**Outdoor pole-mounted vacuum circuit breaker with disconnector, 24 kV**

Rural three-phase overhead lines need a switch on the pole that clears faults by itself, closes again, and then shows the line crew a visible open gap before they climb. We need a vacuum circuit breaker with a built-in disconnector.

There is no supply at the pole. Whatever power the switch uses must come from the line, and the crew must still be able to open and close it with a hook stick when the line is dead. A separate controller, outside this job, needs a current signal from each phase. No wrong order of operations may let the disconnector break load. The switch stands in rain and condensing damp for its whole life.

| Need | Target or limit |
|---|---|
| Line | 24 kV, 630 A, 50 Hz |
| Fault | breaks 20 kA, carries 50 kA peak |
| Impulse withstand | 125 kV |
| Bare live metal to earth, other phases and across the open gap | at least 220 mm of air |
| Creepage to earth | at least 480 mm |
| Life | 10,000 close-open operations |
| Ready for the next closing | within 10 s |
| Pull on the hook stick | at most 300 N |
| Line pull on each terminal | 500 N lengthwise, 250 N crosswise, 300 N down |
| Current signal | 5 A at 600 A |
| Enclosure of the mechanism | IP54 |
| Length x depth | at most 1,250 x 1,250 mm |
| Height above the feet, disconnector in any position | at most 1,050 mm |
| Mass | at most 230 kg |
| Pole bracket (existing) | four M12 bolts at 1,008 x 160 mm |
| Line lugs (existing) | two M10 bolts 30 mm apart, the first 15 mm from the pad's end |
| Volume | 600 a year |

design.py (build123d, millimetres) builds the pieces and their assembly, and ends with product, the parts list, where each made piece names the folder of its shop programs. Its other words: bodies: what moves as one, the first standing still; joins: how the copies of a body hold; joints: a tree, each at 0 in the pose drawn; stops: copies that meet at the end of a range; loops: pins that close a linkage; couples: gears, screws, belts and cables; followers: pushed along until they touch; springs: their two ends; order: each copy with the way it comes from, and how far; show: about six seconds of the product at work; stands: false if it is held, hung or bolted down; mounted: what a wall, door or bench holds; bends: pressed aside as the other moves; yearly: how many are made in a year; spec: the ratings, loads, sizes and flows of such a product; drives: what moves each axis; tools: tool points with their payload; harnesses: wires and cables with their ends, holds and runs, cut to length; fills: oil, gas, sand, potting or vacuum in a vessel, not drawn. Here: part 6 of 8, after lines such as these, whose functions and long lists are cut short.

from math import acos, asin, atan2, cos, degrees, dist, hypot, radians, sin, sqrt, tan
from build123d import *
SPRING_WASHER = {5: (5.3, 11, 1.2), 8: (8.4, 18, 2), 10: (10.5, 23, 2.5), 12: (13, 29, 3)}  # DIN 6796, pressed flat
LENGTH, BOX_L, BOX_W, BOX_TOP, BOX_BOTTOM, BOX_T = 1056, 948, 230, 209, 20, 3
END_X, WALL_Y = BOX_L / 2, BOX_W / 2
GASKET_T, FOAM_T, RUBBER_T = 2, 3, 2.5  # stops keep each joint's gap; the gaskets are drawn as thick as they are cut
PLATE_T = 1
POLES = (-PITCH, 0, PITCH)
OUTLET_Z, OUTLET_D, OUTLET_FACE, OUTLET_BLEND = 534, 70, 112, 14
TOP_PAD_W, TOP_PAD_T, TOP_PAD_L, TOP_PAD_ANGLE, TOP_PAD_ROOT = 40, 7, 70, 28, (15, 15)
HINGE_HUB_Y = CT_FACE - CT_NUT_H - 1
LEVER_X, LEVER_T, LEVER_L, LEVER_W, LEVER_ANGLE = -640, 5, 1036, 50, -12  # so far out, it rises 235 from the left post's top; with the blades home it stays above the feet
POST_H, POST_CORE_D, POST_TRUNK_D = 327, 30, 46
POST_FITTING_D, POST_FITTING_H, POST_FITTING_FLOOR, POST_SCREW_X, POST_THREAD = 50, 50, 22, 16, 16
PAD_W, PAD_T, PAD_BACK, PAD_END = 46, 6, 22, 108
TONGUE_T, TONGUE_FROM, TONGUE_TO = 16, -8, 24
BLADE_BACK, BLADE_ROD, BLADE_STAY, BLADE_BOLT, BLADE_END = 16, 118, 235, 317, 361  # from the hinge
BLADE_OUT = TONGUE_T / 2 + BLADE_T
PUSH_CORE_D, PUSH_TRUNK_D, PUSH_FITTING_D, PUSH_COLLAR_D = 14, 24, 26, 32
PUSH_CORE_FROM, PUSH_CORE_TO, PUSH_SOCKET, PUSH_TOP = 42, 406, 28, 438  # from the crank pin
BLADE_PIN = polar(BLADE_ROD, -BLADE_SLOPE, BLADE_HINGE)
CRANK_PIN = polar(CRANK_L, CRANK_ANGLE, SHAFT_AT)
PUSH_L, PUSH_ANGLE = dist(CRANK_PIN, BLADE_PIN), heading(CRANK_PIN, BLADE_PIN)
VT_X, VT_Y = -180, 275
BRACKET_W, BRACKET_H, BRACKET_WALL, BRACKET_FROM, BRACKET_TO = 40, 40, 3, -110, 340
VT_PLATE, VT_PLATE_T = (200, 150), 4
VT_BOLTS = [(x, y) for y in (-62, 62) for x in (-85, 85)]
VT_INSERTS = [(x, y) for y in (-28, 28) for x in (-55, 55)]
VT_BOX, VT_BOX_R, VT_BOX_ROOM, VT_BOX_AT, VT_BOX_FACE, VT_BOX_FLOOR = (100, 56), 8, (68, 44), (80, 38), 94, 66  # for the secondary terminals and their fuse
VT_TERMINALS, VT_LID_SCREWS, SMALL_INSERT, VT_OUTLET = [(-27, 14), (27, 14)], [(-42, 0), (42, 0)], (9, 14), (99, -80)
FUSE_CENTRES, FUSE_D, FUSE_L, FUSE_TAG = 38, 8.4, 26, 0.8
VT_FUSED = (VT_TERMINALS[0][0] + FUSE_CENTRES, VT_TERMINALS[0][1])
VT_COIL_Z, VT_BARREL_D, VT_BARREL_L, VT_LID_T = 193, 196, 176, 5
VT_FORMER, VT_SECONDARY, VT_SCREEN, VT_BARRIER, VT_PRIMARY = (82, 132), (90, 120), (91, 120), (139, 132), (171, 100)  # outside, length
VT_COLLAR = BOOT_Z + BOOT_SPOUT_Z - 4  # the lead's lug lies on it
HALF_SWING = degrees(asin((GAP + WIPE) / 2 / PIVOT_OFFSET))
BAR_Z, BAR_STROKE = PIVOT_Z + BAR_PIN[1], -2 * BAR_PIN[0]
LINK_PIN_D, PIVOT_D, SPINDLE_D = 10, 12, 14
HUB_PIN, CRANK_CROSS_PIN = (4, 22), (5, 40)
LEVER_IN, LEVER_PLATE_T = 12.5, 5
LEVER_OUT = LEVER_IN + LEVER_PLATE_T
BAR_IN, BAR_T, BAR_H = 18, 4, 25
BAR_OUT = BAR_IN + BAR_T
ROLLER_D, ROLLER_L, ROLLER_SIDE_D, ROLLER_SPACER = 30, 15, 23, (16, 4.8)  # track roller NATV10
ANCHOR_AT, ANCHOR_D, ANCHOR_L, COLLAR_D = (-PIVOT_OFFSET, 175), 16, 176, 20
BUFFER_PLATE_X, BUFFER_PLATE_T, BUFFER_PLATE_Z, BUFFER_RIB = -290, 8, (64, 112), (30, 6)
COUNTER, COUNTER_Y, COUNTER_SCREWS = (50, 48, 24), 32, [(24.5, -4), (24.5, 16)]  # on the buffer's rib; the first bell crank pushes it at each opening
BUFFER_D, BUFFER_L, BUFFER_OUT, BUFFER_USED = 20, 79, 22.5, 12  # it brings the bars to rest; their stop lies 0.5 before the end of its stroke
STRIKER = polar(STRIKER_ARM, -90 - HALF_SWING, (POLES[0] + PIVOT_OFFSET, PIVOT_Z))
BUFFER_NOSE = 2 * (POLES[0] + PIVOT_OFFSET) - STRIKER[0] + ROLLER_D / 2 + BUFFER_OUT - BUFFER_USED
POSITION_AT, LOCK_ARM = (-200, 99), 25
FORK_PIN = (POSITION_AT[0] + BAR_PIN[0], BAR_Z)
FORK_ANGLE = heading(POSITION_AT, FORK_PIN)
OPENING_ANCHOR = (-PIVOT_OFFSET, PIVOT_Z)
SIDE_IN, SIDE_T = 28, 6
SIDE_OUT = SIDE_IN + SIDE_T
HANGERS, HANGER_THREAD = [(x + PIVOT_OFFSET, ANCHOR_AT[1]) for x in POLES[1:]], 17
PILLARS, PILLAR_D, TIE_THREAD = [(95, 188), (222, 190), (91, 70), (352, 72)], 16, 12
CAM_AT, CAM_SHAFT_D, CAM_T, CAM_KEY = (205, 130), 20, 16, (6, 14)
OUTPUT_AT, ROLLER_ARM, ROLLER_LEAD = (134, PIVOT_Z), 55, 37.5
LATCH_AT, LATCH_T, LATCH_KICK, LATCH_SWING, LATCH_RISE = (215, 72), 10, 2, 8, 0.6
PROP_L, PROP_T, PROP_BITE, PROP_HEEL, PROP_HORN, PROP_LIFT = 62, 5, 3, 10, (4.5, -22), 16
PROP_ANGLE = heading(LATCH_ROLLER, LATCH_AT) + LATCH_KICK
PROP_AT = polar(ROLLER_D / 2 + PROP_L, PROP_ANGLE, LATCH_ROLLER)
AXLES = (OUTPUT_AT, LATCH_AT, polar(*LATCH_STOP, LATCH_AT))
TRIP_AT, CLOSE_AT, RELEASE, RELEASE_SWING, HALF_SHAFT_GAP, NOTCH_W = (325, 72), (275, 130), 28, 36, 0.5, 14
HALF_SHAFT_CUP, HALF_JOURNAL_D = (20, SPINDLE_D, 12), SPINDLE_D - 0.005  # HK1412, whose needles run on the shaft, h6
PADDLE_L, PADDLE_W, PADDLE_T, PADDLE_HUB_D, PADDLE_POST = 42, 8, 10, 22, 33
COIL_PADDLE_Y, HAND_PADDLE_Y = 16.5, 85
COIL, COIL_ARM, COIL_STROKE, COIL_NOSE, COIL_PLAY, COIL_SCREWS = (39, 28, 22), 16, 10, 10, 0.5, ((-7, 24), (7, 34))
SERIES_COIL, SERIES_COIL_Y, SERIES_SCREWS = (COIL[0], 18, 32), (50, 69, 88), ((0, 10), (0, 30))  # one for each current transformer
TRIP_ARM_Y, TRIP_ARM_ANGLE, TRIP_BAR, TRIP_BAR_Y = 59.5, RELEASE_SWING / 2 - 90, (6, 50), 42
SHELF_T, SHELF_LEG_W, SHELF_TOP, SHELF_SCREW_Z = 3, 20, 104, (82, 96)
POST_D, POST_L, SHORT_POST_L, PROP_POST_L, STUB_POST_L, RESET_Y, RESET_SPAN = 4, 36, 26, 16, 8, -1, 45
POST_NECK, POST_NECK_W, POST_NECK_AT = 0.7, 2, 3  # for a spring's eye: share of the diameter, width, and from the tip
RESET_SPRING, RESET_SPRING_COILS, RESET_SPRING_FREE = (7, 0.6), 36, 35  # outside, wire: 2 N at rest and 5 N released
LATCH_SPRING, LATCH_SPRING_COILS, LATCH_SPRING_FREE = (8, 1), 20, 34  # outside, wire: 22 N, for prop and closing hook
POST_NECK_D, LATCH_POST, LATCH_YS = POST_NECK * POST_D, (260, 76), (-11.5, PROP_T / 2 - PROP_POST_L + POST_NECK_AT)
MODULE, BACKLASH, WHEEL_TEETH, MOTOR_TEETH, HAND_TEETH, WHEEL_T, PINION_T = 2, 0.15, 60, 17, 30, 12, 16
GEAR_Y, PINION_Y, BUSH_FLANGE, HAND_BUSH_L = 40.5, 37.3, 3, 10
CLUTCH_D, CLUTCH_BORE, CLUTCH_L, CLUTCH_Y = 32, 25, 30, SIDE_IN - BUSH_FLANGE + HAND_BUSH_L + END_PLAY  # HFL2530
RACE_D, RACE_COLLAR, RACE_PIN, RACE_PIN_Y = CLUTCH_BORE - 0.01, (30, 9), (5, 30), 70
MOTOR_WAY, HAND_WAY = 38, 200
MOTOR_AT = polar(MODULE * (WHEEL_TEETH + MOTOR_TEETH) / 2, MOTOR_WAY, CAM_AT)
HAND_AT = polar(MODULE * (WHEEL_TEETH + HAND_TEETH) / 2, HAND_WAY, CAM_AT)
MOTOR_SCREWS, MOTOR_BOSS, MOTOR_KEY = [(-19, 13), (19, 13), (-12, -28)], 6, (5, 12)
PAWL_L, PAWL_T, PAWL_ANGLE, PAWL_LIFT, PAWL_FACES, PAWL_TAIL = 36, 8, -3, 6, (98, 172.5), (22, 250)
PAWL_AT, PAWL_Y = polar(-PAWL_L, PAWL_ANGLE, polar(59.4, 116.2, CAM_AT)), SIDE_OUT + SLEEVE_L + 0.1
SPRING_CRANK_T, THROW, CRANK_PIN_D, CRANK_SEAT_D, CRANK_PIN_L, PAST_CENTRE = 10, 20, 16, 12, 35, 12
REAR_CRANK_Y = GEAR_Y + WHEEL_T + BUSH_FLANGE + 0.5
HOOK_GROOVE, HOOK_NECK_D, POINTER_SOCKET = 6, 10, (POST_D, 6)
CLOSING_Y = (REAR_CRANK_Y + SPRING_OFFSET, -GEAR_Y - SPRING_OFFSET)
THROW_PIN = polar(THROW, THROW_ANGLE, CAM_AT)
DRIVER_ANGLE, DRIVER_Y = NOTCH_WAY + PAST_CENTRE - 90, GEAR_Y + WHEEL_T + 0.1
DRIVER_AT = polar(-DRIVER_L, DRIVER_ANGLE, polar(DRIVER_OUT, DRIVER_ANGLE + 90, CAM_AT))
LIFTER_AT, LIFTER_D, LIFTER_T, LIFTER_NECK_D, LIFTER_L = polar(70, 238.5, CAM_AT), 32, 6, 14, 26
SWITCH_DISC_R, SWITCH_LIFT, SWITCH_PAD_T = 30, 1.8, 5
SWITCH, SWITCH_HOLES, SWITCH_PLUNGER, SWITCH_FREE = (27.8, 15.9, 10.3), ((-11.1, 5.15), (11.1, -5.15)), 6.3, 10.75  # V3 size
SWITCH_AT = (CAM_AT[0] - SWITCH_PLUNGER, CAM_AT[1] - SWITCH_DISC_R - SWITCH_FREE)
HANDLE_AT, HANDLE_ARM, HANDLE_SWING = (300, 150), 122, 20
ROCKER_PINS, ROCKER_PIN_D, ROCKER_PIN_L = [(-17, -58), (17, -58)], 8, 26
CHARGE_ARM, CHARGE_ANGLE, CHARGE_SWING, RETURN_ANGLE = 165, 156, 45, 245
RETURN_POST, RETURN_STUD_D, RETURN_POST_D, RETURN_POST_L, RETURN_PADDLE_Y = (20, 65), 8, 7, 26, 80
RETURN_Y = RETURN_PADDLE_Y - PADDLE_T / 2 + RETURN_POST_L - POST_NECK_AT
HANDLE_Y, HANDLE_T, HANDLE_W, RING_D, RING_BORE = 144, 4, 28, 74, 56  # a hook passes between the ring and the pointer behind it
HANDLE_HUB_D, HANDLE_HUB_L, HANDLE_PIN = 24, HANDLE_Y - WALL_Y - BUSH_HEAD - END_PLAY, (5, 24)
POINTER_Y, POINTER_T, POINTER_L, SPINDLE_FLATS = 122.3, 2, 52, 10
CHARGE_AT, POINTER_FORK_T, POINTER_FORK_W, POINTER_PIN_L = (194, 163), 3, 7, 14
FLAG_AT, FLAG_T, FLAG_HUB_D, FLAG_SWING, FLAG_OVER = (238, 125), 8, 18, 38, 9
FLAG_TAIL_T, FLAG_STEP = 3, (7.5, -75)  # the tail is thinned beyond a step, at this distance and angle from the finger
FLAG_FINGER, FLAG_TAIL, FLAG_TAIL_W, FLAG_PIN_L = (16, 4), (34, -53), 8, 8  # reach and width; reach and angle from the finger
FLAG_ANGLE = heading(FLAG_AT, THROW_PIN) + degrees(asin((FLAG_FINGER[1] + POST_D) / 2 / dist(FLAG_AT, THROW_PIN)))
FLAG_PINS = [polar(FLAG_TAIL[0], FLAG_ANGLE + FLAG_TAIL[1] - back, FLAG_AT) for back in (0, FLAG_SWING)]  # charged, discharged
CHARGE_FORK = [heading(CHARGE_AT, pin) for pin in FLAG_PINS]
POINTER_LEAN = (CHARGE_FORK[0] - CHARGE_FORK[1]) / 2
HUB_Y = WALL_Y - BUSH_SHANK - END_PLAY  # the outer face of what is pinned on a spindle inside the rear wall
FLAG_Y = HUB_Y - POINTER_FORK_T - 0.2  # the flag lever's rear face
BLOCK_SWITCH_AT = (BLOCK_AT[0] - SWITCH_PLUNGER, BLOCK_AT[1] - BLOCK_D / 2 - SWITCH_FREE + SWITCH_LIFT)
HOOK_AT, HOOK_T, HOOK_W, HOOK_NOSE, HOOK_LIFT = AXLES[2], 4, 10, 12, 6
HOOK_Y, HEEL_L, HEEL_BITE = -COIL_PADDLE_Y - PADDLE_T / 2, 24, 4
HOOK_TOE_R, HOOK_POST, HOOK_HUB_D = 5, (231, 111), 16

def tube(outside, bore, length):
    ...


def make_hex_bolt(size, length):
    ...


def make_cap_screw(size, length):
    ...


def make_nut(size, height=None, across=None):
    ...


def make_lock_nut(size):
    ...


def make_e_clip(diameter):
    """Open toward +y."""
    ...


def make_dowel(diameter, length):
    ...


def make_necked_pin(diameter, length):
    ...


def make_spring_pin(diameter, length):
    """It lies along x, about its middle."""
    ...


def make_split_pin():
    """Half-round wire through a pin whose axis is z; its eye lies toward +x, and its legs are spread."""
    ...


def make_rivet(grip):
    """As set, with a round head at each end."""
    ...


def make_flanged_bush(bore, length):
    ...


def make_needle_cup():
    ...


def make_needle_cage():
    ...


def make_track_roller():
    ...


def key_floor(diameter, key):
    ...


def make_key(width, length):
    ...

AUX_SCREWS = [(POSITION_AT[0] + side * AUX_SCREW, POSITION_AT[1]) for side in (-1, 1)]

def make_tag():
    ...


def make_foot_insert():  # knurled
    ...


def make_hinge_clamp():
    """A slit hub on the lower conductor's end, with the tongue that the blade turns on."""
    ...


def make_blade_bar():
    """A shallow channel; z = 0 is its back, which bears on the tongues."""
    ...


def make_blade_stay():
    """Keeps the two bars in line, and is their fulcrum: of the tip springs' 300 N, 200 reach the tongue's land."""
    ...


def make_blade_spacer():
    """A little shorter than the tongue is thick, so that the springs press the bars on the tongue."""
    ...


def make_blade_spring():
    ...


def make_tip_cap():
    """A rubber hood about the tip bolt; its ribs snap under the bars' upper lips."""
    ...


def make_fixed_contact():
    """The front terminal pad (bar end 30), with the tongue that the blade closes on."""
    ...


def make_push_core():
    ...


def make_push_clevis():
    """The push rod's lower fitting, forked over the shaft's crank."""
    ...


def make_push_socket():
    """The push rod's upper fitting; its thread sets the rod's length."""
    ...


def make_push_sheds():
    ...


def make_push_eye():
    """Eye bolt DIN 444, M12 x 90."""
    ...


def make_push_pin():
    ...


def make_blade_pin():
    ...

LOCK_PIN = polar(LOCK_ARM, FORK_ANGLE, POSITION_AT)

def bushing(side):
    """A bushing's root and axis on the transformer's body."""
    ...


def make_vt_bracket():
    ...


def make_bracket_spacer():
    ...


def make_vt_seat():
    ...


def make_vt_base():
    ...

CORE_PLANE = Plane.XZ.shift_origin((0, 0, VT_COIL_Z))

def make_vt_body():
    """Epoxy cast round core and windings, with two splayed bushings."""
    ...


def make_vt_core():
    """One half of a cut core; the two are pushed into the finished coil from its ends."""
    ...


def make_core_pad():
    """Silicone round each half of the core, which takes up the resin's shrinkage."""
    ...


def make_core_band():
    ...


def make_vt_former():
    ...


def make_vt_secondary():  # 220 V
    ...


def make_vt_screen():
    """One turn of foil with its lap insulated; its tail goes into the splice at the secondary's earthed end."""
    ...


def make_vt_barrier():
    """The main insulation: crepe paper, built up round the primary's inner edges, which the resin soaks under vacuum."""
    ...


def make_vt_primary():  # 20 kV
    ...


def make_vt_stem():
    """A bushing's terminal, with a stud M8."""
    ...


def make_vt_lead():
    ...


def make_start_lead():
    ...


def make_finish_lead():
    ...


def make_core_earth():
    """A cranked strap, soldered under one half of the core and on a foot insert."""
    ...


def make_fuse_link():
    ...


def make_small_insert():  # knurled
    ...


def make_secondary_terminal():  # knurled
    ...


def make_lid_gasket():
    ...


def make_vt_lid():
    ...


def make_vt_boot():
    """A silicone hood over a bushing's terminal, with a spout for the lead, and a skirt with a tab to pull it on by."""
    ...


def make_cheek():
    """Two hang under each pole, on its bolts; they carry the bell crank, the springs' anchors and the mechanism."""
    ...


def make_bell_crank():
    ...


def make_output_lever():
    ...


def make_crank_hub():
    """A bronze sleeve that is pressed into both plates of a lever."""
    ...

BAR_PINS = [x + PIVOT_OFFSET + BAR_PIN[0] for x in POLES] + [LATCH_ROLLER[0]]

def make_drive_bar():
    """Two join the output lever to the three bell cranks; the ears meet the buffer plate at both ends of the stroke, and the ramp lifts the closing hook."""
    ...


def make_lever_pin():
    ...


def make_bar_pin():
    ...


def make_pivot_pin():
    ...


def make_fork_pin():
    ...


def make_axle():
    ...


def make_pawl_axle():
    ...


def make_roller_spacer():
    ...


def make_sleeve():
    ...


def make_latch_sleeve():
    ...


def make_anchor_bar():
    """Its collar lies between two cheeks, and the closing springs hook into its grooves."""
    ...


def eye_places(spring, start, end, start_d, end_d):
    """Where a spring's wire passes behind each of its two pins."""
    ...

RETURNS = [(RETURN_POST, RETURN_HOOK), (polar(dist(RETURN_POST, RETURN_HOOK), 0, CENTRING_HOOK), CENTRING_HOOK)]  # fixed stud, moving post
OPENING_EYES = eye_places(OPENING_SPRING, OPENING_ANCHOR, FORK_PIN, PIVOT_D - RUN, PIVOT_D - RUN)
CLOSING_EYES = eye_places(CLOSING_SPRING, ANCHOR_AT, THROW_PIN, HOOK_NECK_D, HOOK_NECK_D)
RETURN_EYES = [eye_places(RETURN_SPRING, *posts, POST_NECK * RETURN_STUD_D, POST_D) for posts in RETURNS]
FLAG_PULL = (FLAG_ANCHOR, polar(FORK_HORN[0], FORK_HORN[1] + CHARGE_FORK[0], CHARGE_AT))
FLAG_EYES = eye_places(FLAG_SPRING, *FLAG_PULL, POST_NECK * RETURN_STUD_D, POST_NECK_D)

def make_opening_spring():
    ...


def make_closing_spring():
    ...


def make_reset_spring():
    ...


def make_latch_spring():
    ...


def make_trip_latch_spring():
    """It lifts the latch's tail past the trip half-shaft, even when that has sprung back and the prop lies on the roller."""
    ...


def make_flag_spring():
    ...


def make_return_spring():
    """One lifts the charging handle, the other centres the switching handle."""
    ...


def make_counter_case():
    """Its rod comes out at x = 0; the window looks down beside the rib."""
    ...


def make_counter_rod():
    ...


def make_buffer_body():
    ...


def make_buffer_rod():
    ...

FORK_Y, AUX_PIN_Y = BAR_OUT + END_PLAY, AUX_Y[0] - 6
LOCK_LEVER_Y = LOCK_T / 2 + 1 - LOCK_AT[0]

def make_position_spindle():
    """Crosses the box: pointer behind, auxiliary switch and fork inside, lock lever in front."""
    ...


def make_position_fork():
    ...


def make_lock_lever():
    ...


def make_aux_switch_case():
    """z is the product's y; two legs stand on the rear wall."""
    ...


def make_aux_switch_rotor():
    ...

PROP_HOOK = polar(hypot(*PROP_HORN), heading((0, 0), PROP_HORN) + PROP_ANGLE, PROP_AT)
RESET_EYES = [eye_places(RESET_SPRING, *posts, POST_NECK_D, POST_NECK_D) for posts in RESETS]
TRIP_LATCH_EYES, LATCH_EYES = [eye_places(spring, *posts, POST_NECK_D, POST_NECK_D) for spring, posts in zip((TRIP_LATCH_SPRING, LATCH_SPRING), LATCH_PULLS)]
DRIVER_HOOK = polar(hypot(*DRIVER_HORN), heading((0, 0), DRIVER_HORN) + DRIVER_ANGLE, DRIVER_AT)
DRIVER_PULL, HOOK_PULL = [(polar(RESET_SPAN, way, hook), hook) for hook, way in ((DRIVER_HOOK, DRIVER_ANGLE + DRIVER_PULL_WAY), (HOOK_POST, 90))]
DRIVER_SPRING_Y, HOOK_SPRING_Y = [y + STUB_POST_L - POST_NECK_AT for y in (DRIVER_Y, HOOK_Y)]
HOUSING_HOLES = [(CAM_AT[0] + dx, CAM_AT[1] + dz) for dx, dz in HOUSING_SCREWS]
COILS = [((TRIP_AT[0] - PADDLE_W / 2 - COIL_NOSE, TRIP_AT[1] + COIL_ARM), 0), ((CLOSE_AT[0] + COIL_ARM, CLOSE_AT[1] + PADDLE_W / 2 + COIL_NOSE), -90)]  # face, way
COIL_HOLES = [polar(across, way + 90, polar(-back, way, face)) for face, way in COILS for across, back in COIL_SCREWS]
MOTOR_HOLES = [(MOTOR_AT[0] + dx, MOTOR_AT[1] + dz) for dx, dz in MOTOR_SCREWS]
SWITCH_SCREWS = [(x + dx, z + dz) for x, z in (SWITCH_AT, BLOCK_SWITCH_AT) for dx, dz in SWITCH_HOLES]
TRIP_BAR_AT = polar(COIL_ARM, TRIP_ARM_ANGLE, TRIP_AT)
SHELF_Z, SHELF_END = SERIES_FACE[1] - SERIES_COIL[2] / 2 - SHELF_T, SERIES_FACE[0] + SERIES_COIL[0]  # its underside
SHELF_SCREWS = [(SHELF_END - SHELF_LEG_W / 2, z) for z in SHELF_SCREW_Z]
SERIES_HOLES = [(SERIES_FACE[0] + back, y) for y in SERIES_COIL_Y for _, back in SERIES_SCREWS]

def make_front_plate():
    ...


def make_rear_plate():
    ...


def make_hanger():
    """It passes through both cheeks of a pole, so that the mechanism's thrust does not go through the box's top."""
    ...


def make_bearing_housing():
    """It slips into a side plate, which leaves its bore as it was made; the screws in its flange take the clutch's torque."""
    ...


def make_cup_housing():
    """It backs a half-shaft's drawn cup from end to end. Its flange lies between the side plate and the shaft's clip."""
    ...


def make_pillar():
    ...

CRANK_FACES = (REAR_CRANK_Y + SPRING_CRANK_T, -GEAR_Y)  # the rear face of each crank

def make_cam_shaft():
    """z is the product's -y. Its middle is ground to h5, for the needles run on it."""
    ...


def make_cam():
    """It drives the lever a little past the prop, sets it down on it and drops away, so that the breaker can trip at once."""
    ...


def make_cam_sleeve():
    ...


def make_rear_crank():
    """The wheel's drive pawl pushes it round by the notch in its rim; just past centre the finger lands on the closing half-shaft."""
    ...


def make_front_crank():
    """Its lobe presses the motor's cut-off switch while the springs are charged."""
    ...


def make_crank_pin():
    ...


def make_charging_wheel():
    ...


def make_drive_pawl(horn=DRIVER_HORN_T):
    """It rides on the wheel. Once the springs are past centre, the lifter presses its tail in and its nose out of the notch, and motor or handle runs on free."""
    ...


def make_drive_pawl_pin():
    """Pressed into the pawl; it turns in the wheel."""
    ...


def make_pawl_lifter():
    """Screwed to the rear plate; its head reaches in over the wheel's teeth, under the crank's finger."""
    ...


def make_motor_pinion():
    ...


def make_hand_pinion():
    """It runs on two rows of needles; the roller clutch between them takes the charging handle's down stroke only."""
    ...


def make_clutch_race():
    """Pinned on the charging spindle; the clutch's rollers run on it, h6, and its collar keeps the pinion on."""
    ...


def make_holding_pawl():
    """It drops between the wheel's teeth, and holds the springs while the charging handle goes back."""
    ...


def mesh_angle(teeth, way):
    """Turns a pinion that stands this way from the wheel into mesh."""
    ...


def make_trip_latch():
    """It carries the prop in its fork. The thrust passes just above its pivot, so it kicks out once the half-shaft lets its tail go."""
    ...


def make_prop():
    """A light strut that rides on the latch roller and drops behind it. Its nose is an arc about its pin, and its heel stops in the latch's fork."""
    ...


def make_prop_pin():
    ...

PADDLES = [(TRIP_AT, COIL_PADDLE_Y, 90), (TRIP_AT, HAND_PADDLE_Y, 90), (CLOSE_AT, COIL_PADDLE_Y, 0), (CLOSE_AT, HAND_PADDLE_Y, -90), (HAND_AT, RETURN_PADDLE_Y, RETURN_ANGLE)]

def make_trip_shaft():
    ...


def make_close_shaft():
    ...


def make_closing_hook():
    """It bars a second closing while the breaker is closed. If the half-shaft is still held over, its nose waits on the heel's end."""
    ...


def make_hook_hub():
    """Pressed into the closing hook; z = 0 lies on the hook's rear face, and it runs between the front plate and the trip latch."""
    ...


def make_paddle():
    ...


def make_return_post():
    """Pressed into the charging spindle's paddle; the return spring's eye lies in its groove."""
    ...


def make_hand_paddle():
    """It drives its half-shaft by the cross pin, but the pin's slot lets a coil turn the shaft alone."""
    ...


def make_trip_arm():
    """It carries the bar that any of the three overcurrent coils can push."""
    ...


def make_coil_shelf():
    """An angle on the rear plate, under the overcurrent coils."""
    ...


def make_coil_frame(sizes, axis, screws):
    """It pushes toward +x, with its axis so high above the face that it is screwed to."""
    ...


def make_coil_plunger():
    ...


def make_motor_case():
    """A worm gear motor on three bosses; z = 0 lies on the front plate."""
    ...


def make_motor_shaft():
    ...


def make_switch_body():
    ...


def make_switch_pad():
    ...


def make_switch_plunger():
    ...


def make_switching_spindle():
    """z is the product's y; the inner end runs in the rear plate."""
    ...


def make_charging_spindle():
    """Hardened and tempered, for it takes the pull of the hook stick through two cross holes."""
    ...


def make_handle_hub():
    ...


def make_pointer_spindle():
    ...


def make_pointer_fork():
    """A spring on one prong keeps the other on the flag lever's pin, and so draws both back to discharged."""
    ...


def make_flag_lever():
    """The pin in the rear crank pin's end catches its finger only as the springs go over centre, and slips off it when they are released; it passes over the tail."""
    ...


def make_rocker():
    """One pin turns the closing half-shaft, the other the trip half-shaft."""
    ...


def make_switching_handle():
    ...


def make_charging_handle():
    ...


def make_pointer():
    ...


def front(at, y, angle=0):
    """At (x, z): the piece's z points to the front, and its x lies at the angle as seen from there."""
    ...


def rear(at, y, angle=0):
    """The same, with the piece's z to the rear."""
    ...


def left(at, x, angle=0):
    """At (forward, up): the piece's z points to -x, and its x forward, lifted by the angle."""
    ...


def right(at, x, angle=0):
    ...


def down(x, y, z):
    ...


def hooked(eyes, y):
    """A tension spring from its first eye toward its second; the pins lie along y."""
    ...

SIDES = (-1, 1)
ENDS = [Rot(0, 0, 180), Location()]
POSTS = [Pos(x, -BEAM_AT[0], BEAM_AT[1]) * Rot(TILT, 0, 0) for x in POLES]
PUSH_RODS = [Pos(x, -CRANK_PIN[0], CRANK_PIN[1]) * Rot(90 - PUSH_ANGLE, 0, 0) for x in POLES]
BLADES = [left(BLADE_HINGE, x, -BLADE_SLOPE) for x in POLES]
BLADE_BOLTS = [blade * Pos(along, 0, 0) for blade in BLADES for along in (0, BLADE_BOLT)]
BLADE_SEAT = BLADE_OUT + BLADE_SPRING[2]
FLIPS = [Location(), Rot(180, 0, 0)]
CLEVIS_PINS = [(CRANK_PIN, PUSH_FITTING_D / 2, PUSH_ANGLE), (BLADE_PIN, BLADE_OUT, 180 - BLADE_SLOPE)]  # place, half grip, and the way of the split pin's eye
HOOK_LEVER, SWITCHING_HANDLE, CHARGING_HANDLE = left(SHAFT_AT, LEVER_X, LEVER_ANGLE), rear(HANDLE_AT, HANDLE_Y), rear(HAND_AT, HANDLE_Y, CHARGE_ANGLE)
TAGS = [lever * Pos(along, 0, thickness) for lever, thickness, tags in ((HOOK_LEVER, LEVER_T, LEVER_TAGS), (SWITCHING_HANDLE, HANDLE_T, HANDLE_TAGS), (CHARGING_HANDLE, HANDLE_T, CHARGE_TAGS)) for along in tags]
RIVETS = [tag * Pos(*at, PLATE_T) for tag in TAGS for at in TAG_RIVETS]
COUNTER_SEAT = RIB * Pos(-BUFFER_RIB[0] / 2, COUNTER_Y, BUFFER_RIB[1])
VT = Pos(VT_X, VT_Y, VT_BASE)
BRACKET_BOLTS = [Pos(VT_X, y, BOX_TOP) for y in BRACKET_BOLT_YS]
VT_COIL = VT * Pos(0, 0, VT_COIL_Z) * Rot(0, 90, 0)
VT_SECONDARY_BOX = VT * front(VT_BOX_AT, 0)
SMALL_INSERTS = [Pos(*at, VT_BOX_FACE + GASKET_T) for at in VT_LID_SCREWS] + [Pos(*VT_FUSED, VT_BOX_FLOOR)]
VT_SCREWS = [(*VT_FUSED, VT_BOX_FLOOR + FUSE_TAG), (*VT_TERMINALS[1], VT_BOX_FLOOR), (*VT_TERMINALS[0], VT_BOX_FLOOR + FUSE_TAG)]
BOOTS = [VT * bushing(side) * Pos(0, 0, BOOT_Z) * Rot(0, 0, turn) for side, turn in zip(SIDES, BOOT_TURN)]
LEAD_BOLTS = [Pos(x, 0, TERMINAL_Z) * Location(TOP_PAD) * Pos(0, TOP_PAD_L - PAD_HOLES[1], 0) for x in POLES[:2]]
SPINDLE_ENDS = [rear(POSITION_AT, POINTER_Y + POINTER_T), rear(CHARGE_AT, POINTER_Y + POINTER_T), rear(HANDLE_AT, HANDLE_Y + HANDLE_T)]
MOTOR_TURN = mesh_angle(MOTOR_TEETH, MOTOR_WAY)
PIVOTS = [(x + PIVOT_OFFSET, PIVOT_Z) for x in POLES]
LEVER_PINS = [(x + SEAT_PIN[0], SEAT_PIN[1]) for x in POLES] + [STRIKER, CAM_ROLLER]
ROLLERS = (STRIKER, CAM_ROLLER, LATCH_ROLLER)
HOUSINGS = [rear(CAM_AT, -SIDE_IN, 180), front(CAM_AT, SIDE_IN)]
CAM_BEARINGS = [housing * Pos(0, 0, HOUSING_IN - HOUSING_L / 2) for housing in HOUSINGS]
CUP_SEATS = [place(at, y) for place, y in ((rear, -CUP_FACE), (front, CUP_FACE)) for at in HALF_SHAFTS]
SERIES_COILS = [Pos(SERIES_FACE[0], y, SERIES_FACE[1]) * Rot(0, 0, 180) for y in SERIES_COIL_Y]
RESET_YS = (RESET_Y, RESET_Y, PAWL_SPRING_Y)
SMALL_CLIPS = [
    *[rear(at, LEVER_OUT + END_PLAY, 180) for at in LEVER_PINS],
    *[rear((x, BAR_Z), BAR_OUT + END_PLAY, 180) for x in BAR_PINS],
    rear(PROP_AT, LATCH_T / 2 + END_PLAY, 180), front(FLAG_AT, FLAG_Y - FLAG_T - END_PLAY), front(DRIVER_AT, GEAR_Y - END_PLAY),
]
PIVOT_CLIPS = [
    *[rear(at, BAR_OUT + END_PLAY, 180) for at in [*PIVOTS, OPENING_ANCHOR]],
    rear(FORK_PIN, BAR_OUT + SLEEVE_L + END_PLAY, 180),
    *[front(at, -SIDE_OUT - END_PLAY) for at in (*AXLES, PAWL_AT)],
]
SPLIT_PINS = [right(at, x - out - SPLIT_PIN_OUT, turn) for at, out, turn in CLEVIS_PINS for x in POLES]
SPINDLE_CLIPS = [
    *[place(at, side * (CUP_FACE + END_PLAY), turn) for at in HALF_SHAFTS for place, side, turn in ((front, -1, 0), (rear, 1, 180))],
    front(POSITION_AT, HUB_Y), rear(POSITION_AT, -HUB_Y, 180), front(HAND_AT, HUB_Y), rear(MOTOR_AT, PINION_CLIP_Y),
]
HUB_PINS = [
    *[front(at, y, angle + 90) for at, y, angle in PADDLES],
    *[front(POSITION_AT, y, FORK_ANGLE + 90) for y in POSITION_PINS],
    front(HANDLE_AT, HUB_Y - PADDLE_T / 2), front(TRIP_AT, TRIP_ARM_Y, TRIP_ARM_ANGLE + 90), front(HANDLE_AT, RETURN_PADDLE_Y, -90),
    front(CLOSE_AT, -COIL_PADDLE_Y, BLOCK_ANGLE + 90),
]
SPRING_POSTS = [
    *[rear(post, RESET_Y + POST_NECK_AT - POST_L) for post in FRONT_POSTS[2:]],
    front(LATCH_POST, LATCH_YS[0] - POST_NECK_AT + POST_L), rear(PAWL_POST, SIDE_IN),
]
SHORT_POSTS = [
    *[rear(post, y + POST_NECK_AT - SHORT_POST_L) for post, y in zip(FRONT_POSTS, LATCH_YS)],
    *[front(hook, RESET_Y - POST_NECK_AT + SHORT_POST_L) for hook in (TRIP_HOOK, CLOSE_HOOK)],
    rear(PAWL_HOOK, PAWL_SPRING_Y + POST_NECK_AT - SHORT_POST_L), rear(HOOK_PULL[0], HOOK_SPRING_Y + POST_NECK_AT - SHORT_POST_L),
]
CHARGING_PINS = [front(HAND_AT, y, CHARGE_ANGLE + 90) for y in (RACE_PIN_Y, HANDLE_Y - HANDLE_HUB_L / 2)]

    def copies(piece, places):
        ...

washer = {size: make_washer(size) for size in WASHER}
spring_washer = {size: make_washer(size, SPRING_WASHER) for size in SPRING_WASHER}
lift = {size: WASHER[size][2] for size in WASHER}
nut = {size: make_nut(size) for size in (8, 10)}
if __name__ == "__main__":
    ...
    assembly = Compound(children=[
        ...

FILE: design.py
        *copies(make_fixed_contact(), [post * Pos(0, 0, POST_H) for post in POSTS]),  # Fixed contact
        *copies(make_cap_screw(8, 20), [post * Pos(side * POST_SCREW_X, 0, POST_H + PAD_T) for post in POSTS for side in SIDES]),  # Pad screw
        *copies(make_hinge_clamp(), [left((-HINGE_HUB_Y, OUTLET_Z), x) for x in POLES]),  # Hinge clamp
        *copies(make_blade_bar(), [blade * Rot(turn, 0, 0) * Pos(0, 0, TONGUE_T / 2) for blade in BLADES for turn in (0, 180)]),  # Blade bar
        *copies(make_blade_stay(), [blade * Pos(BLADE_STAY, 0, 0) for blade in BLADES]),  # Blade stay
        *copies(make_blade_spacer(), [blade * Pos(BLADE_BOLT, 0, 0.2 - TONGUE_T / 2) for blade in BLADES]),  # Blade spacer
        *copies(make_blade_spring(), [bolt * flip * Pos(0, 0, BLADE_OUT) for bolt in BLADE_BOLTS for flip in FLIPS]),  # Blade spring
        *copies(washer[10], [bolt * flip * Pos(0, 0, BLADE_SEAT) for bolt in BLADE_BOLTS for flip in FLIPS]),  # Blade washer
        *copies(make_hex_bolt(10, 80), [bolt * down(0, 0, -BLADE_SEAT - lift[10]) for bolt in BLADE_BOLTS]),  # Blade bolt
        *copies(make_lock_nut(10), [bolt * Pos(0, 0, BLADE_SEAT + lift[10]) for bolt in BLADE_BOLTS]),  # Blade nut
        BLADE_BOLTS[1] * make_tip_cap(),  # Red cap-1
        BLADE_BOLTS[3] * make_tip_cap(),  # Green cap-1
        BLADE_BOLTS[5] * make_tip_cap(),  # Yellow cap-1
        *copies(make_push_clevis(), PUSH_RODS),  # Push clevis
        *copies(make_push_core(), [rod * Pos(0, 0, PUSH_CORE_FROM) for rod in PUSH_RODS]),  # Push core
        *copies(make_push_socket(), [rod * Pos(0, 0, PUSH_CORE_TO - PUSH_SOCKET) for rod in PUSH_RODS]),  # Push socket
        *copies(make_push_sheds(), PUSH_RODS),  # Push sheds
        *copies(make_push_eye(), [rod * Pos(0, 0, PUSH_L) for rod in PUSH_RODS]),  # Push eye
        *copies(make_push_pin(), [right(CRANK_PIN, x + PUSH_FITTING_D / 2, CLEVIS_PINS[0][2]) for x in POLES]),  # Push pin
        *copies(make_blade_pin(), [right(BLADE_PIN, x + BLADE_OUT, CLEVIS_PINS[1][2]) for x in POLES]),  # Blade pin
        *copies(make_split_pin(), SPLIT_PINS),  # Split pin

        Pos(VT_X, 0, BOX_TOP + BRACKET_H / 2) * make_vt_bracket(),  # VT bracket-1
        *copies(make_bracket_spacer(), [bolt * Pos(0, 0, BRACKET_WALL) for bolt in BRACKET_BOLTS]),  # Bracket spacer
        *copies(washer[10], [bolt * Pos(0, 0, BRACKET_H) for bolt in BRACKET_BOLTS]),  # Bracket washer
        *copies(spring_washer[10], [bolt * Pos(0, 0, BRACKET_H + lift[10]) for bolt in BRACKET_BOLTS]),  # Frame washer
        *copies(make_hex_bolt(10, 60), [bolt * Pos(0, 0, BRACKET_H + lift[10] + SPRING_WASHER[10][2]) for bolt in BRACKET_BOLTS]),  # Bracket bolt
        VT * Pos(0, 0, -2 * VT_PLATE_T) * make_vt_seat(),  # VT seat-1
        VT * Pos(0, 0, -VT_PLATE_T) * make_vt_base(),  # VT base-1
        *copies(make_hex_bolt(10, 25), [VT * Pos(*at, 0) for at in VT_BOLTS]),  # VT bolt
        *copies(make_lock_nut(10), [VT * down(*at, -2 * VT_PLATE_T) for at in VT_BOLTS]),  # VT nut
        *copies(make_foot_insert(), [VT * Pos(*at, 0) for at in VT_INSERTS]),  # Foot insert
        *copies(make_hex_bolt(10, 16), [VT * down(*at, -VT_PLATE_T) for at in VT_INSERTS]),  # VT base bolt
        VT * make_vt_body(),  # VT body-1
        *copies(make_vt_core(), [VT * end * Location(CORE_PLANE) for end in ENDS]),  # VT core
        *copies(make_core_pad(), [VT * end for end in ENDS]),  # Core pad
        VT * make_core_band(),  # Core band-1
        VT_COIL * Pos(0, 0, -VT_FORMER[1] / 2) * make_vt_former(),  # VT former-1
        VT_COIL * Pos(0, 0, -VT_SECONDARY[1] / 2) * make_vt_secondary(),  # VT secondary-1
        VT_COIL * Pos(0, 0, -VT_SCREEN[1] / 2) * make_vt_screen(),  # VT screen-1
        VT_COIL * Pos(0, 0, -VT_BARRIER[1] / 2) * make_vt_barrier(),  # VT barrier-1
        VT_COIL * Pos(0, 0, -VT_PRIMARY[1] / 2) * make_vt_primary(),  # VT primary-1
        *copies(make_vt_stem(), [VT * bushing(side) for side in SIDES]),  # VT stem
        *copies(make_vt_lead(), [VT * end for end in ENDS]),  # VT lead
        VT * make_start_lead(),  # Start lead-1
        VT * make_finish_lead(),  # Finish lead-1
        *copies(make_core_earth(), [VT * end for end in ENDS]),  # Core earth
        *copies(nut[8], [VT * bushing(side) * Pos(0, 0, VT_COLLAR) for side in SIDES]),  # VT terminal nut
        *copies(make_secondary_terminal(), [VT_SECONDARY_BOX * Pos(*at, VT_BOX_FLOOR) for at in VT_TERMINALS]),  # Secondary terminal
        *copies(make_small_insert(), [VT_SECONDARY_BOX * at for at in SMALL_INSERTS]),  # Small insert
        VT_SECONDARY_BOX * Pos(VT_FUSED[0] - FUSE_CENTRES / 2, VT_FUSED[1], VT_BOX_FLOOR) * make_fuse_link(),  # Fuse link-1
        *copies(make_cap_screw(5, 8), [VT_SECONDARY_BOX * Pos(*at) for at in VT_SCREWS]),  # VT terminal screw
        VT_SECONDARY_BOX * Pos(0, 0, VT_BOX_FACE) * make_lid_gasket(),  # Lid gasket-1
        VT_SECONDARY_BOX * Pos(0, 0, VT_BOX_FACE + GASKET_T) * make_vt_lid(),  # VT lid-1
        *copies(make_cap_screw(5, 12), [VT_SECONDARY_BOX * Pos(*at, VT_BOX_FACE + GASKET_T + VT_LID_T) for at in VT_LID_SCREWS]),  # VT lid screw
        *copies(make_vt_boot(), BOOTS),  # VT boot
        *copies(make_hex_bolt(10, 20), LEAD_BOLTS),  # Lead bolt
        *copies(spring_washer[10], [bolt * down(0, 0, -TOP_PAD_T) for bolt in LEAD_BOLTS]),  # Lead washer
        *copies(nut[10], [bolt * down(0, 0, -TOP_PAD_T - SPRING_WASHER[10][2]) for bolt in LEAD_BOLTS]),  # Lead nut

        *copies(make_cheek(), [Pos(x, 0, 0) * end for x in POLES for end in ENDS]),  # Cheek
        *copies(make_bell_crank(), [front(at, y, -HALF_SWING) for at in PIVOTS for y in (-LEVER_IN, LEVER_OUT)]),  # Bell crank
        *copies(make_output_lever(), [front(OUTPUT_AT, y, -HALF_SWING) for y in (-LEVER_IN, LEVER_OUT)]),  # Output lever
        *copies(make_crank_hub(), [front(at, 0) for at in [*PIVOTS, OUTPUT_AT]]),  # Crank hub
        *copies(make_pivot_pin(), [front(at, -BAR_OUT) for at in [*PIVOTS, OPENING_ANCHOR]]),  # Pivot pin
        *copies(make_lever_pin(), [front(at, -LEVER_OUT) for at in LEVER_PINS]),  # Lever pin

        *copies(make_drive_bar(), [front((0, BAR_Z), y) for y in (-BAR_IN, BAR_OUT)]),  # Drive bar
        *copies(make_bar_pin(), [front((x, BAR_Z), -BAR_OUT) for x in BAR_PINS]),  # Bar pin
        front(FORK_PIN, -BAR_OUT) * make_fork_pin(),  # Fork pin-1
        *copies(make_track_roller(), [front(at, 0) for at in ROLLERS]),  # Roller
        *copies(make_roller_spacer(), [front(at, 0) * flip * Pos(0, 0, ROLLER_L / 2) for at in ROLLERS for flip in FLIPS]),  # Roller spacer
        *copies(make_sleeve(), [rear(FORK_PIN, BAR_OUT + 0.1), front(OUTPUT_AT, -LEVER_OUT - 0.1), rear(OUTPUT_AT, LEVER_OUT + 0.1), rear(PAWL_AT, SIDE_OUT)]),  # Sleeve
        *copies(make_e_clip(LINK_PIN_D), SMALL_CLIPS),  # Pin clip
        *copies(make_e_clip(PIVOT_D), PIVOT_CLIPS),  # Pivot clip
        *copies(make_e_clip(SPINDLE_D), SPINDLE_CLIPS),  # Spindle clip
        rear(ANCHOR_AT, 0) * make_anchor_bar(),  # Anchor bar-1
        hooked(OPENING_EYES, 0) * make_opening_spring(),  # Opening spring-1
        left((0, STRIKER[1]), BUFFER_NOSE) * make_buffer_body(),  # Buffer body-1
        left((0, STRIKER[1]), BUFFER_NOSE) * make_buffer_rod(),  # Buffer rod-1
        right((0, STRIKER[1]), BUFFER_PLATE_X + BUFFER_PLATE_T) * make_nut(BUFFER_D, 10, 30),  # Buffer nut-1
        COUNTER_SEAT * make_counter_case(),  # Counter case-1
        COUNTER_SEAT * make_counter_rod(),  # Counter rod-1
        *copies(make_cap_screw(3, 12), [COUNTER_SEAT * down(*at, -BUFFER_RIB[1]) for at in COUNTER_SCREWS]),  # Counter screw
        rear(POSITION_AT, 0, FORK_ANGLE) * make_position_spindle(),  # Position spindle-1
        rear(POSITION_AT, FORK_Y, FORK_ANGLE) * make_position_fork(),  # Position fork-1
        rear(POSITION_AT, LOCK_LEVER_Y, FORK_ANGLE) * make_lock_lever(),  # Lock lever-1
        rear(POSITION_AT, 0) * make_aux_switch_case(),  # Auxiliary switch case-1
        rear(POSITION_AT, 0, FORK_ANGLE) * make_aux_switch_rotor(),  # Auxiliary switch rotor-1
        *copies(make_hex_bolt(5, 12), [rear(at, WALL_Y) for at in AUX_SCREWS]),  # Auxiliary switch screw

        front((0, 0), -SIDE_IN) * make_front_plate(),  # Front plate-1
        front((0, 0), SIDE_OUT) * make_rear_plate(),  # Rear plate-1
        *copies(make_hanger(), [front(at, 0) for at in HANGERS]),  # Hanger
        *copies(make_pillar(), [front(at, 0) for at in PILLARS]),  # Pillar
        *copies(make_hex_bolt(8, 16), [front(at, -SIDE_OUT) for at in PILLARS] + [rear(at, SIDE_OUT) for at in PILLARS]),  # Plate bolt
        *copies(make_hex_bolt(10, 20), [front(at, -SIDE_OUT) for at in HANGERS] + [rear(at, SIDE_OUT) for at in HANGERS]),  # Hanger bolt
        *copies(make_axle(), [rear(at, SIDE_OUT) for at in AXLES]),  # Axle
        *copies(make_bearing_housing(), HOUSINGS),  # Bearing housing
        *copies(make_cap_screw(5, 12), [place(at, y) for place, y in ((front, -SIDE_OUT), (rear, SIDE_OUT)) for at in HOUSING_HOLES]),  # Housing screw
        *copies(make_needle_cup(), CAM_BEARINGS),  # Needle cup
        *copies(make_needle_cage(), CAM_BEARINGS),  # Needle cage
        rear(CAM_AT, GEAR_Y + WHEEL_T) * make_flanged_bush(CAM_SHAFT_D, 15),  # Cam bush-1
        front(CAM_AT, 0) * make_cam_shaft(),  # Cam shaft-1
        front(CAM_AT, 0) * Pos(key_floor(CAM_SHAFT_D, CAM_KEY), 0, 0) * make_key(*CAM_KEY),  # Cam key-1
        front(CAM_AT, CAM_T / 2) * make_cam(),  # Cam-1
        *copies(make_cam_sleeve(), [front(CAM_AT, -CAM_T / 2), rear(CAM_AT, CAM_T / 2)]),  # Cam sleeve
        front(CAM_AT, CRANK_FACES[0]) * make_rear_crank(),  # Rear crank-1
        front(CAM_AT, CRANK_FACES[1]) * make_front_crank(),  # Front crank-1
        *copies(make_spring_pin(*CRANK_CROSS_PIN), [front(CAM_AT, y - SPRING_CRANK_T / 2, 90) for y in CRANK_FACES]),  # Crank cross pin
        *copies(make_crank_pin(), [rear(THROW_PIN, REAR_CRANK_Y), front(THROW_PIN, -GEAR_Y)]),  # Crank pin
        *copies(make_closing_spring(), [hooked(CLOSING_EYES, y) for y in CLOSING_Y]),  # Closing spring
        front(CAM_AT, GEAR_Y + WHEEL_T) * make_charging_wheel(),  # Charging wheel-1
        front(DRIVER_AT, DRIVER_Y + PAWL_T, DRIVER_ANGLE) * make_drive_pawl(),  # Drive pawl-1
        rear(DRIVER_AT, DRIVER_Y) * make_drive_pawl_pin(),  # Drive pawl pin-1
        rear(DRIVER_PULL[0], DRIVER_SPRING_Y + POST_NECK_AT - PROP_POST_L) * make_necked_pin(POST_D, PROP_POST_L),  # Wheel post-1
        rear(LIFTER_AT, SIDE_OUT) * make_pawl_lifter(),  # Pawl lifter-1
        rear(LIFTER_AT, SIDE_OUT + LIFTER_L - LIFTER_T + 1) * make_cap_screw(6, 30),  # Lifter screw-1
        front(PAWL_AT, PAWL_Y + PAWL_T, PAWL_ANGLE) * make_holding_pawl(),  # Holding pawl-1
        rear(PAWL_AT, PAWL_Y + PAWL_T + 0.1) * make_pawl_axle(),  # Pawl axle-1
        front(MOTOR_AT, PINION_Y + PINION_T, MOTOR_TURN) * make_motor_pinion(),  # Motor pinion-1
        rear(HAND_AT, CLUTCH_Y, mesh_angle(HAND_TEETH, HAND_WAY)) * make_hand_pinion(),  # Hand pinion-1
        rear(HAND_AT, CLUTCH_Y) * tube(CLUTCH_D, CLUTCH_BORE, CLUTCH_L),  # Roller clutch-1
        rear(HAND_AT, CLUTCH_Y, CHARGE_ANGLE) * make_clutch_race(),  # Clutch race-1
        CHARGING_PINS[0] * make_spring_pin(*RACE_PIN),  # Race pin-1
        front(MOTOR_AT, PINION_Y + PINION_T / 2, MOTOR_TURN) * Pos(key_floor(SPINDLE_D, MOTOR_KEY), 0, 0) * make_key(*MOTOR_KEY),  # Motor key-1
        rear(MOTOR_AT, SIDE_OUT) * make_flanged_bush(SPINDLE_D, 14),  # Pinion bush-1
        front(HAND_AT, SIDE_IN) * make_flanged_bush(SPINDLE_D, HAND_BUSH_L),  # Spindle bush-1
        front(MOTOR_AT, -SIDE_OUT) * make_motor_case(),  # Motor case-1
        front(MOTOR_AT, -SIDE_OUT, MOTOR_TURN) * make_motor_shaft(),  # Motor shaft-1
        *copies(make_cap_screw(5, 16), [rear(at, -SIDE_IN) for at in MOTOR_HOLES]),  # Motor screw
        front(SWITCH_AT, -SIDE_OUT - SWITCH_PAD_T) * make_switch_body(),  # Cut-off switch-1
        front(SWITCH_AT, -SIDE_OUT - SWITCH_PAD_T) * make_switch_plunger(),  # Cut-off plunger-1
        *copies(make_switch_pad(), [front(SWITCH_AT, -SIDE_OUT), front(BLOCK_SWITCH_AT, -SIDE_OUT, 180)]),  # Switch pad
        *copies(make_cap_screw(3, 20), [front(at, -SIDE_OUT - SWITCH_PAD_T - SWITCH[2]) for at in SWITCH_SCREWS]),  # Switch screw
        front(LATCH_AT, LATCH_T / 2) * make_trip_latch(),  # Trip latch-1
        front(PROP_AT, PROP_T / 2, PROP_ANGLE) * make_prop(),  # Prop-1
        front(PROP_AT, -LATCH_T / 2) * make_prop_pin(),  # Prop pin-1
        front(PROP_HOOK, PROP_T / 2) * make_necked_pin(POST_D, PROP_POST_L),  # Prop post-1
        hooked(TRIP_LATCH_EYES[::-1], LATCH_YS[0]) * make_trip_latch_spring(),  # Trip latch spring-1
        hooked(LATCH_EYES, LATCH_YS[1]) * make_latch_spring(),  # Latch spring-1
        *copies(make_latch_sleeve(), [front(LATCH_AT, -LATCH_T / 2 - 0.1), rear(LATCH_AT, LATCH_T / 2 + 0.1)]),  # Latch sleeve
        *copies(make_cup_housing(), CUP_SEATS),  # Cup housing
        *copies(tube(*HALF_SHAFT_CUP), CUP_SEATS),  # Half-shaft bearing
        front(HOOK_AT, HOOK_Y + HOOK_T) * make_closing_hook(),  # Closing hook-1
        front(HOOK_AT, HOOK_Y + HOOK_T) * make_hook_hub(),  # Hook hub-1
        hooked(eye_places(LATCH_SPRING, *HOOK_PULL, POST_NECK_D, POST_NECK_D), HOOK_SPRING_Y) * make_latch_spring(),  # Latch spring-2
        *copies(make_necked_pin(POST_D, STUB_POST_L), [rear(DRIVER_HOOK, DRIVER_Y), rear(HOOK_POST, HOOK_Y)]),  # Stub post
        front(TRIP_AT, 0) * make_trip_shaft(),  # Trip shaft-1
        front(CLOSE_AT, 0) * make_close_shaft(),  # Close shaft-1
        *copies(make_paddle(), [front(at, y + PADDLE_T / 2, angle) for at, y, angle in [*PADDLES[::2], (HANDLE_AT, RETURN_PADDLE_Y, 0)]]),  # Paddle
        *copies(make_hand_paddle(), [front(at, y + PADDLE_T / 2, angle) for at, y, angle in PADDLES[1::2]]),  # Hand paddle
        *copies(make_spring_pin(*HUB_PIN), HUB_PINS),  # Hub pin
        *copies(make_necked_pin(POST_D, POST_L), SPRING_POSTS),  # Spring post
        *copies(make_necked_pin(POST_D, SHORT_POST_L), SHORT_POSTS),  # Short spring post
        *copies(make_reset_spring(), [hooked(eyes, y) for eyes, y in zip(RESET_EYES, RESET_YS)]),  # Reset spring
        hooked(eye_places(RESET_SPRING, *DRIVER_PULL, POST_NECK_D, POST_NECK_D), DRIVER_SPRING_Y) * make_reset_spring(),  # Reset spring-4
        *copies(make_coil_frame(COIL, SIDE_IN - COIL_PADDLE_Y, COIL_SCREWS), [front(face, SIDE_IN, way) for face, way in COILS]),  # Release coil
        *copies(make_coil_plunger(), [front(face, COIL_PADDLE_Y, way) for face, way in COILS]),  # Release plunger
        *copies(make_cap_screw(3, 10), [rear(at, SIDE_OUT) for at in COIL_HOLES]),  # Coil screw
        front(TRIP_AT, TRIP_ARM_Y + PADDLE_T / 2, TRIP_ARM_ANGLE) * make_trip_arm(),  # Trip arm-1
        rear(TRIP_BAR_AT, TRIP_BAR_Y) * make_dowel(*TRIP_BAR),  # Trip bar-1
        Location() * make_coil_shelf(),  # Coil shelf-1
        *copies(make_cap_screw(5, 10), [rear(at, SIDE_OUT + SHELF_T) for at in SHELF_SCREWS]),  # Shelf screw
        *copies(make_coil_frame(SERIES_COIL, SERIES_COIL[2] / 2, SERIES_SCREWS), [coil * Pos(0, 0, -SERIES_COIL[2] / 2) for coil in SERIES_COILS]),  # Overcurrent coil
        *copies(make_coil_plunger(), SERIES_COILS),  # Overcurrent plunger
        *copies(make_cap_screw(3, 6), [down(*at, SHELF_Z) for at in SERIES_HOLES]),  # Overcurrent coil screw

        rear(HANDLE_AT, 0) * make_switching_spindle(),  # Switching spindle-1
        front(HANDLE_AT, HUB_Y) * make_rocker(),  # Rocker-1
        *copies(make_dowel(ROCKER_PIN_D, ROCKER_PIN_L), [front(HANDLE_AT, HUB_Y) * Pos(*at, 0) for at in ROCKER_PINS] + [front(LOCK_PIN, LOCK_LEVER_Y + PADDLE_T)]),  # Driving pin
        SWITCHING_HANDLE * make_switching_handle(),  # Switching handle-1
        rear(HAND_AT, 0, CHARGE_ANGLE) * make_charging_spindle(),  # Charging spindle-1
        CHARGING_HANDLE * make_charging_handle(),  # Charging handle-1
        CHARGING_HANDLE * Pos(0, 0, -HANDLE_HUB_L) * make_handle_hub(),  # Handle hub-1
        CHARGING_PINS[1] * make_spring_pin(*HANDLE_PIN),  # Handle pin-1
        *copies(make_tag(), TAGS[0:4:2]),  # Open tag
        *copies(make_tag(), TAGS[1:4:2]),  # Close tag
        TAGS[4] * make_tag(),  # Charge tag-1
        *copies(make_rivet(LEVER_T + PLATE_T), RIVETS[:4]),  # Lever rivet
        *copies(make_rivet(HANDLE_T + PLATE_T), RIVETS[4:]),  # Handle rivet
        *copies(make_return_post(), [rear(hook, RETURN_PADDLE_Y - PADDLE_T / 2) for _, hook in RETURNS]),  # Return post
        *copies(make_return_spring(), [hooked(eyes, RETURN_Y) for eyes in RETURN_EYES]),  # Return spring
        rear(CHARGE_AT, 0, POINTER_LEAN - 90) * make_pointer_spindle(),  # Pointer spindle-1
        front(CHARGE_AT, HUB_Y, CHARGE_FORK[0]) * make_pointer_fork(),  # Pointer fork-1
        front(FLAG_PULL[1], RETURN_Y - POST_NECK_AT + PROP_POST_L) * make_necked_pin(POST_D, PROP_POST_L),  # Fork post-1
        hooked(FLAG_EYES, RETURN_Y) * make_flag_spring(),  # Flag spring-1
        front(FLAG_AT, FLAG_Y, FLAG_ANGLE) * make_flag_lever(),  # Flag lever-1
        rear(FLAG_PINS[0], FLAG_Y - FLAG_TAIL_T + FLAG_PIN_L / 2) * Rot(0, 90, 0) * make_spring_pin(POST_D, FLAG_PIN_L),  # Flag pin-1
        rear(THROW_PIN, REAR_CRANK_Y + CRANK_PIN_L - POINTER_SOCKET[1] + POINTER_PIN_L / 2) * Rot(0, 90, 0) * make_spring_pin(POST_D, POINTER_PIN_L),  # Pointer pin-1
        *copies(make_pointer(), [rear(POSITION_AT, POINTER_Y, FORK_ANGLE + 180), rear(CHARGE_AT, POINTER_Y, POINTER_LEAN - 90)]),  # Pointer
        *copies(tube(18, 6.4, lift[6]), SPINDLE_ENDS),  # Spindle washer
        *copies(make_hex_bolt(6, 12), [end * Pos(0, 0, lift[6]) for end in SPINDLE_ENDS]),  # Spindle screw
    ])


# ---- The product
def made(material, finish, *names, **more):
    return {name: {"folder": name.lower().replace(" ", "_"), "material": material, "finish": finish, **more} for name in names}


def bought(kind, *names, **more):
    return {name: {"bought": kind, **more} for name in names}


def thread(male, size, pitch, start, end):
    """Along z between two heights, or between two points."""
    start, end = ([0, 0, at] if isinstance(at, (int, float)) else list(at) for at in (start, end))
    return {"male": male, "d": size, "pitch": pitch, "from": start, "to": end}


def named(piece, *numbers):
    return [f"{piece}-{n}" for n in numbers]
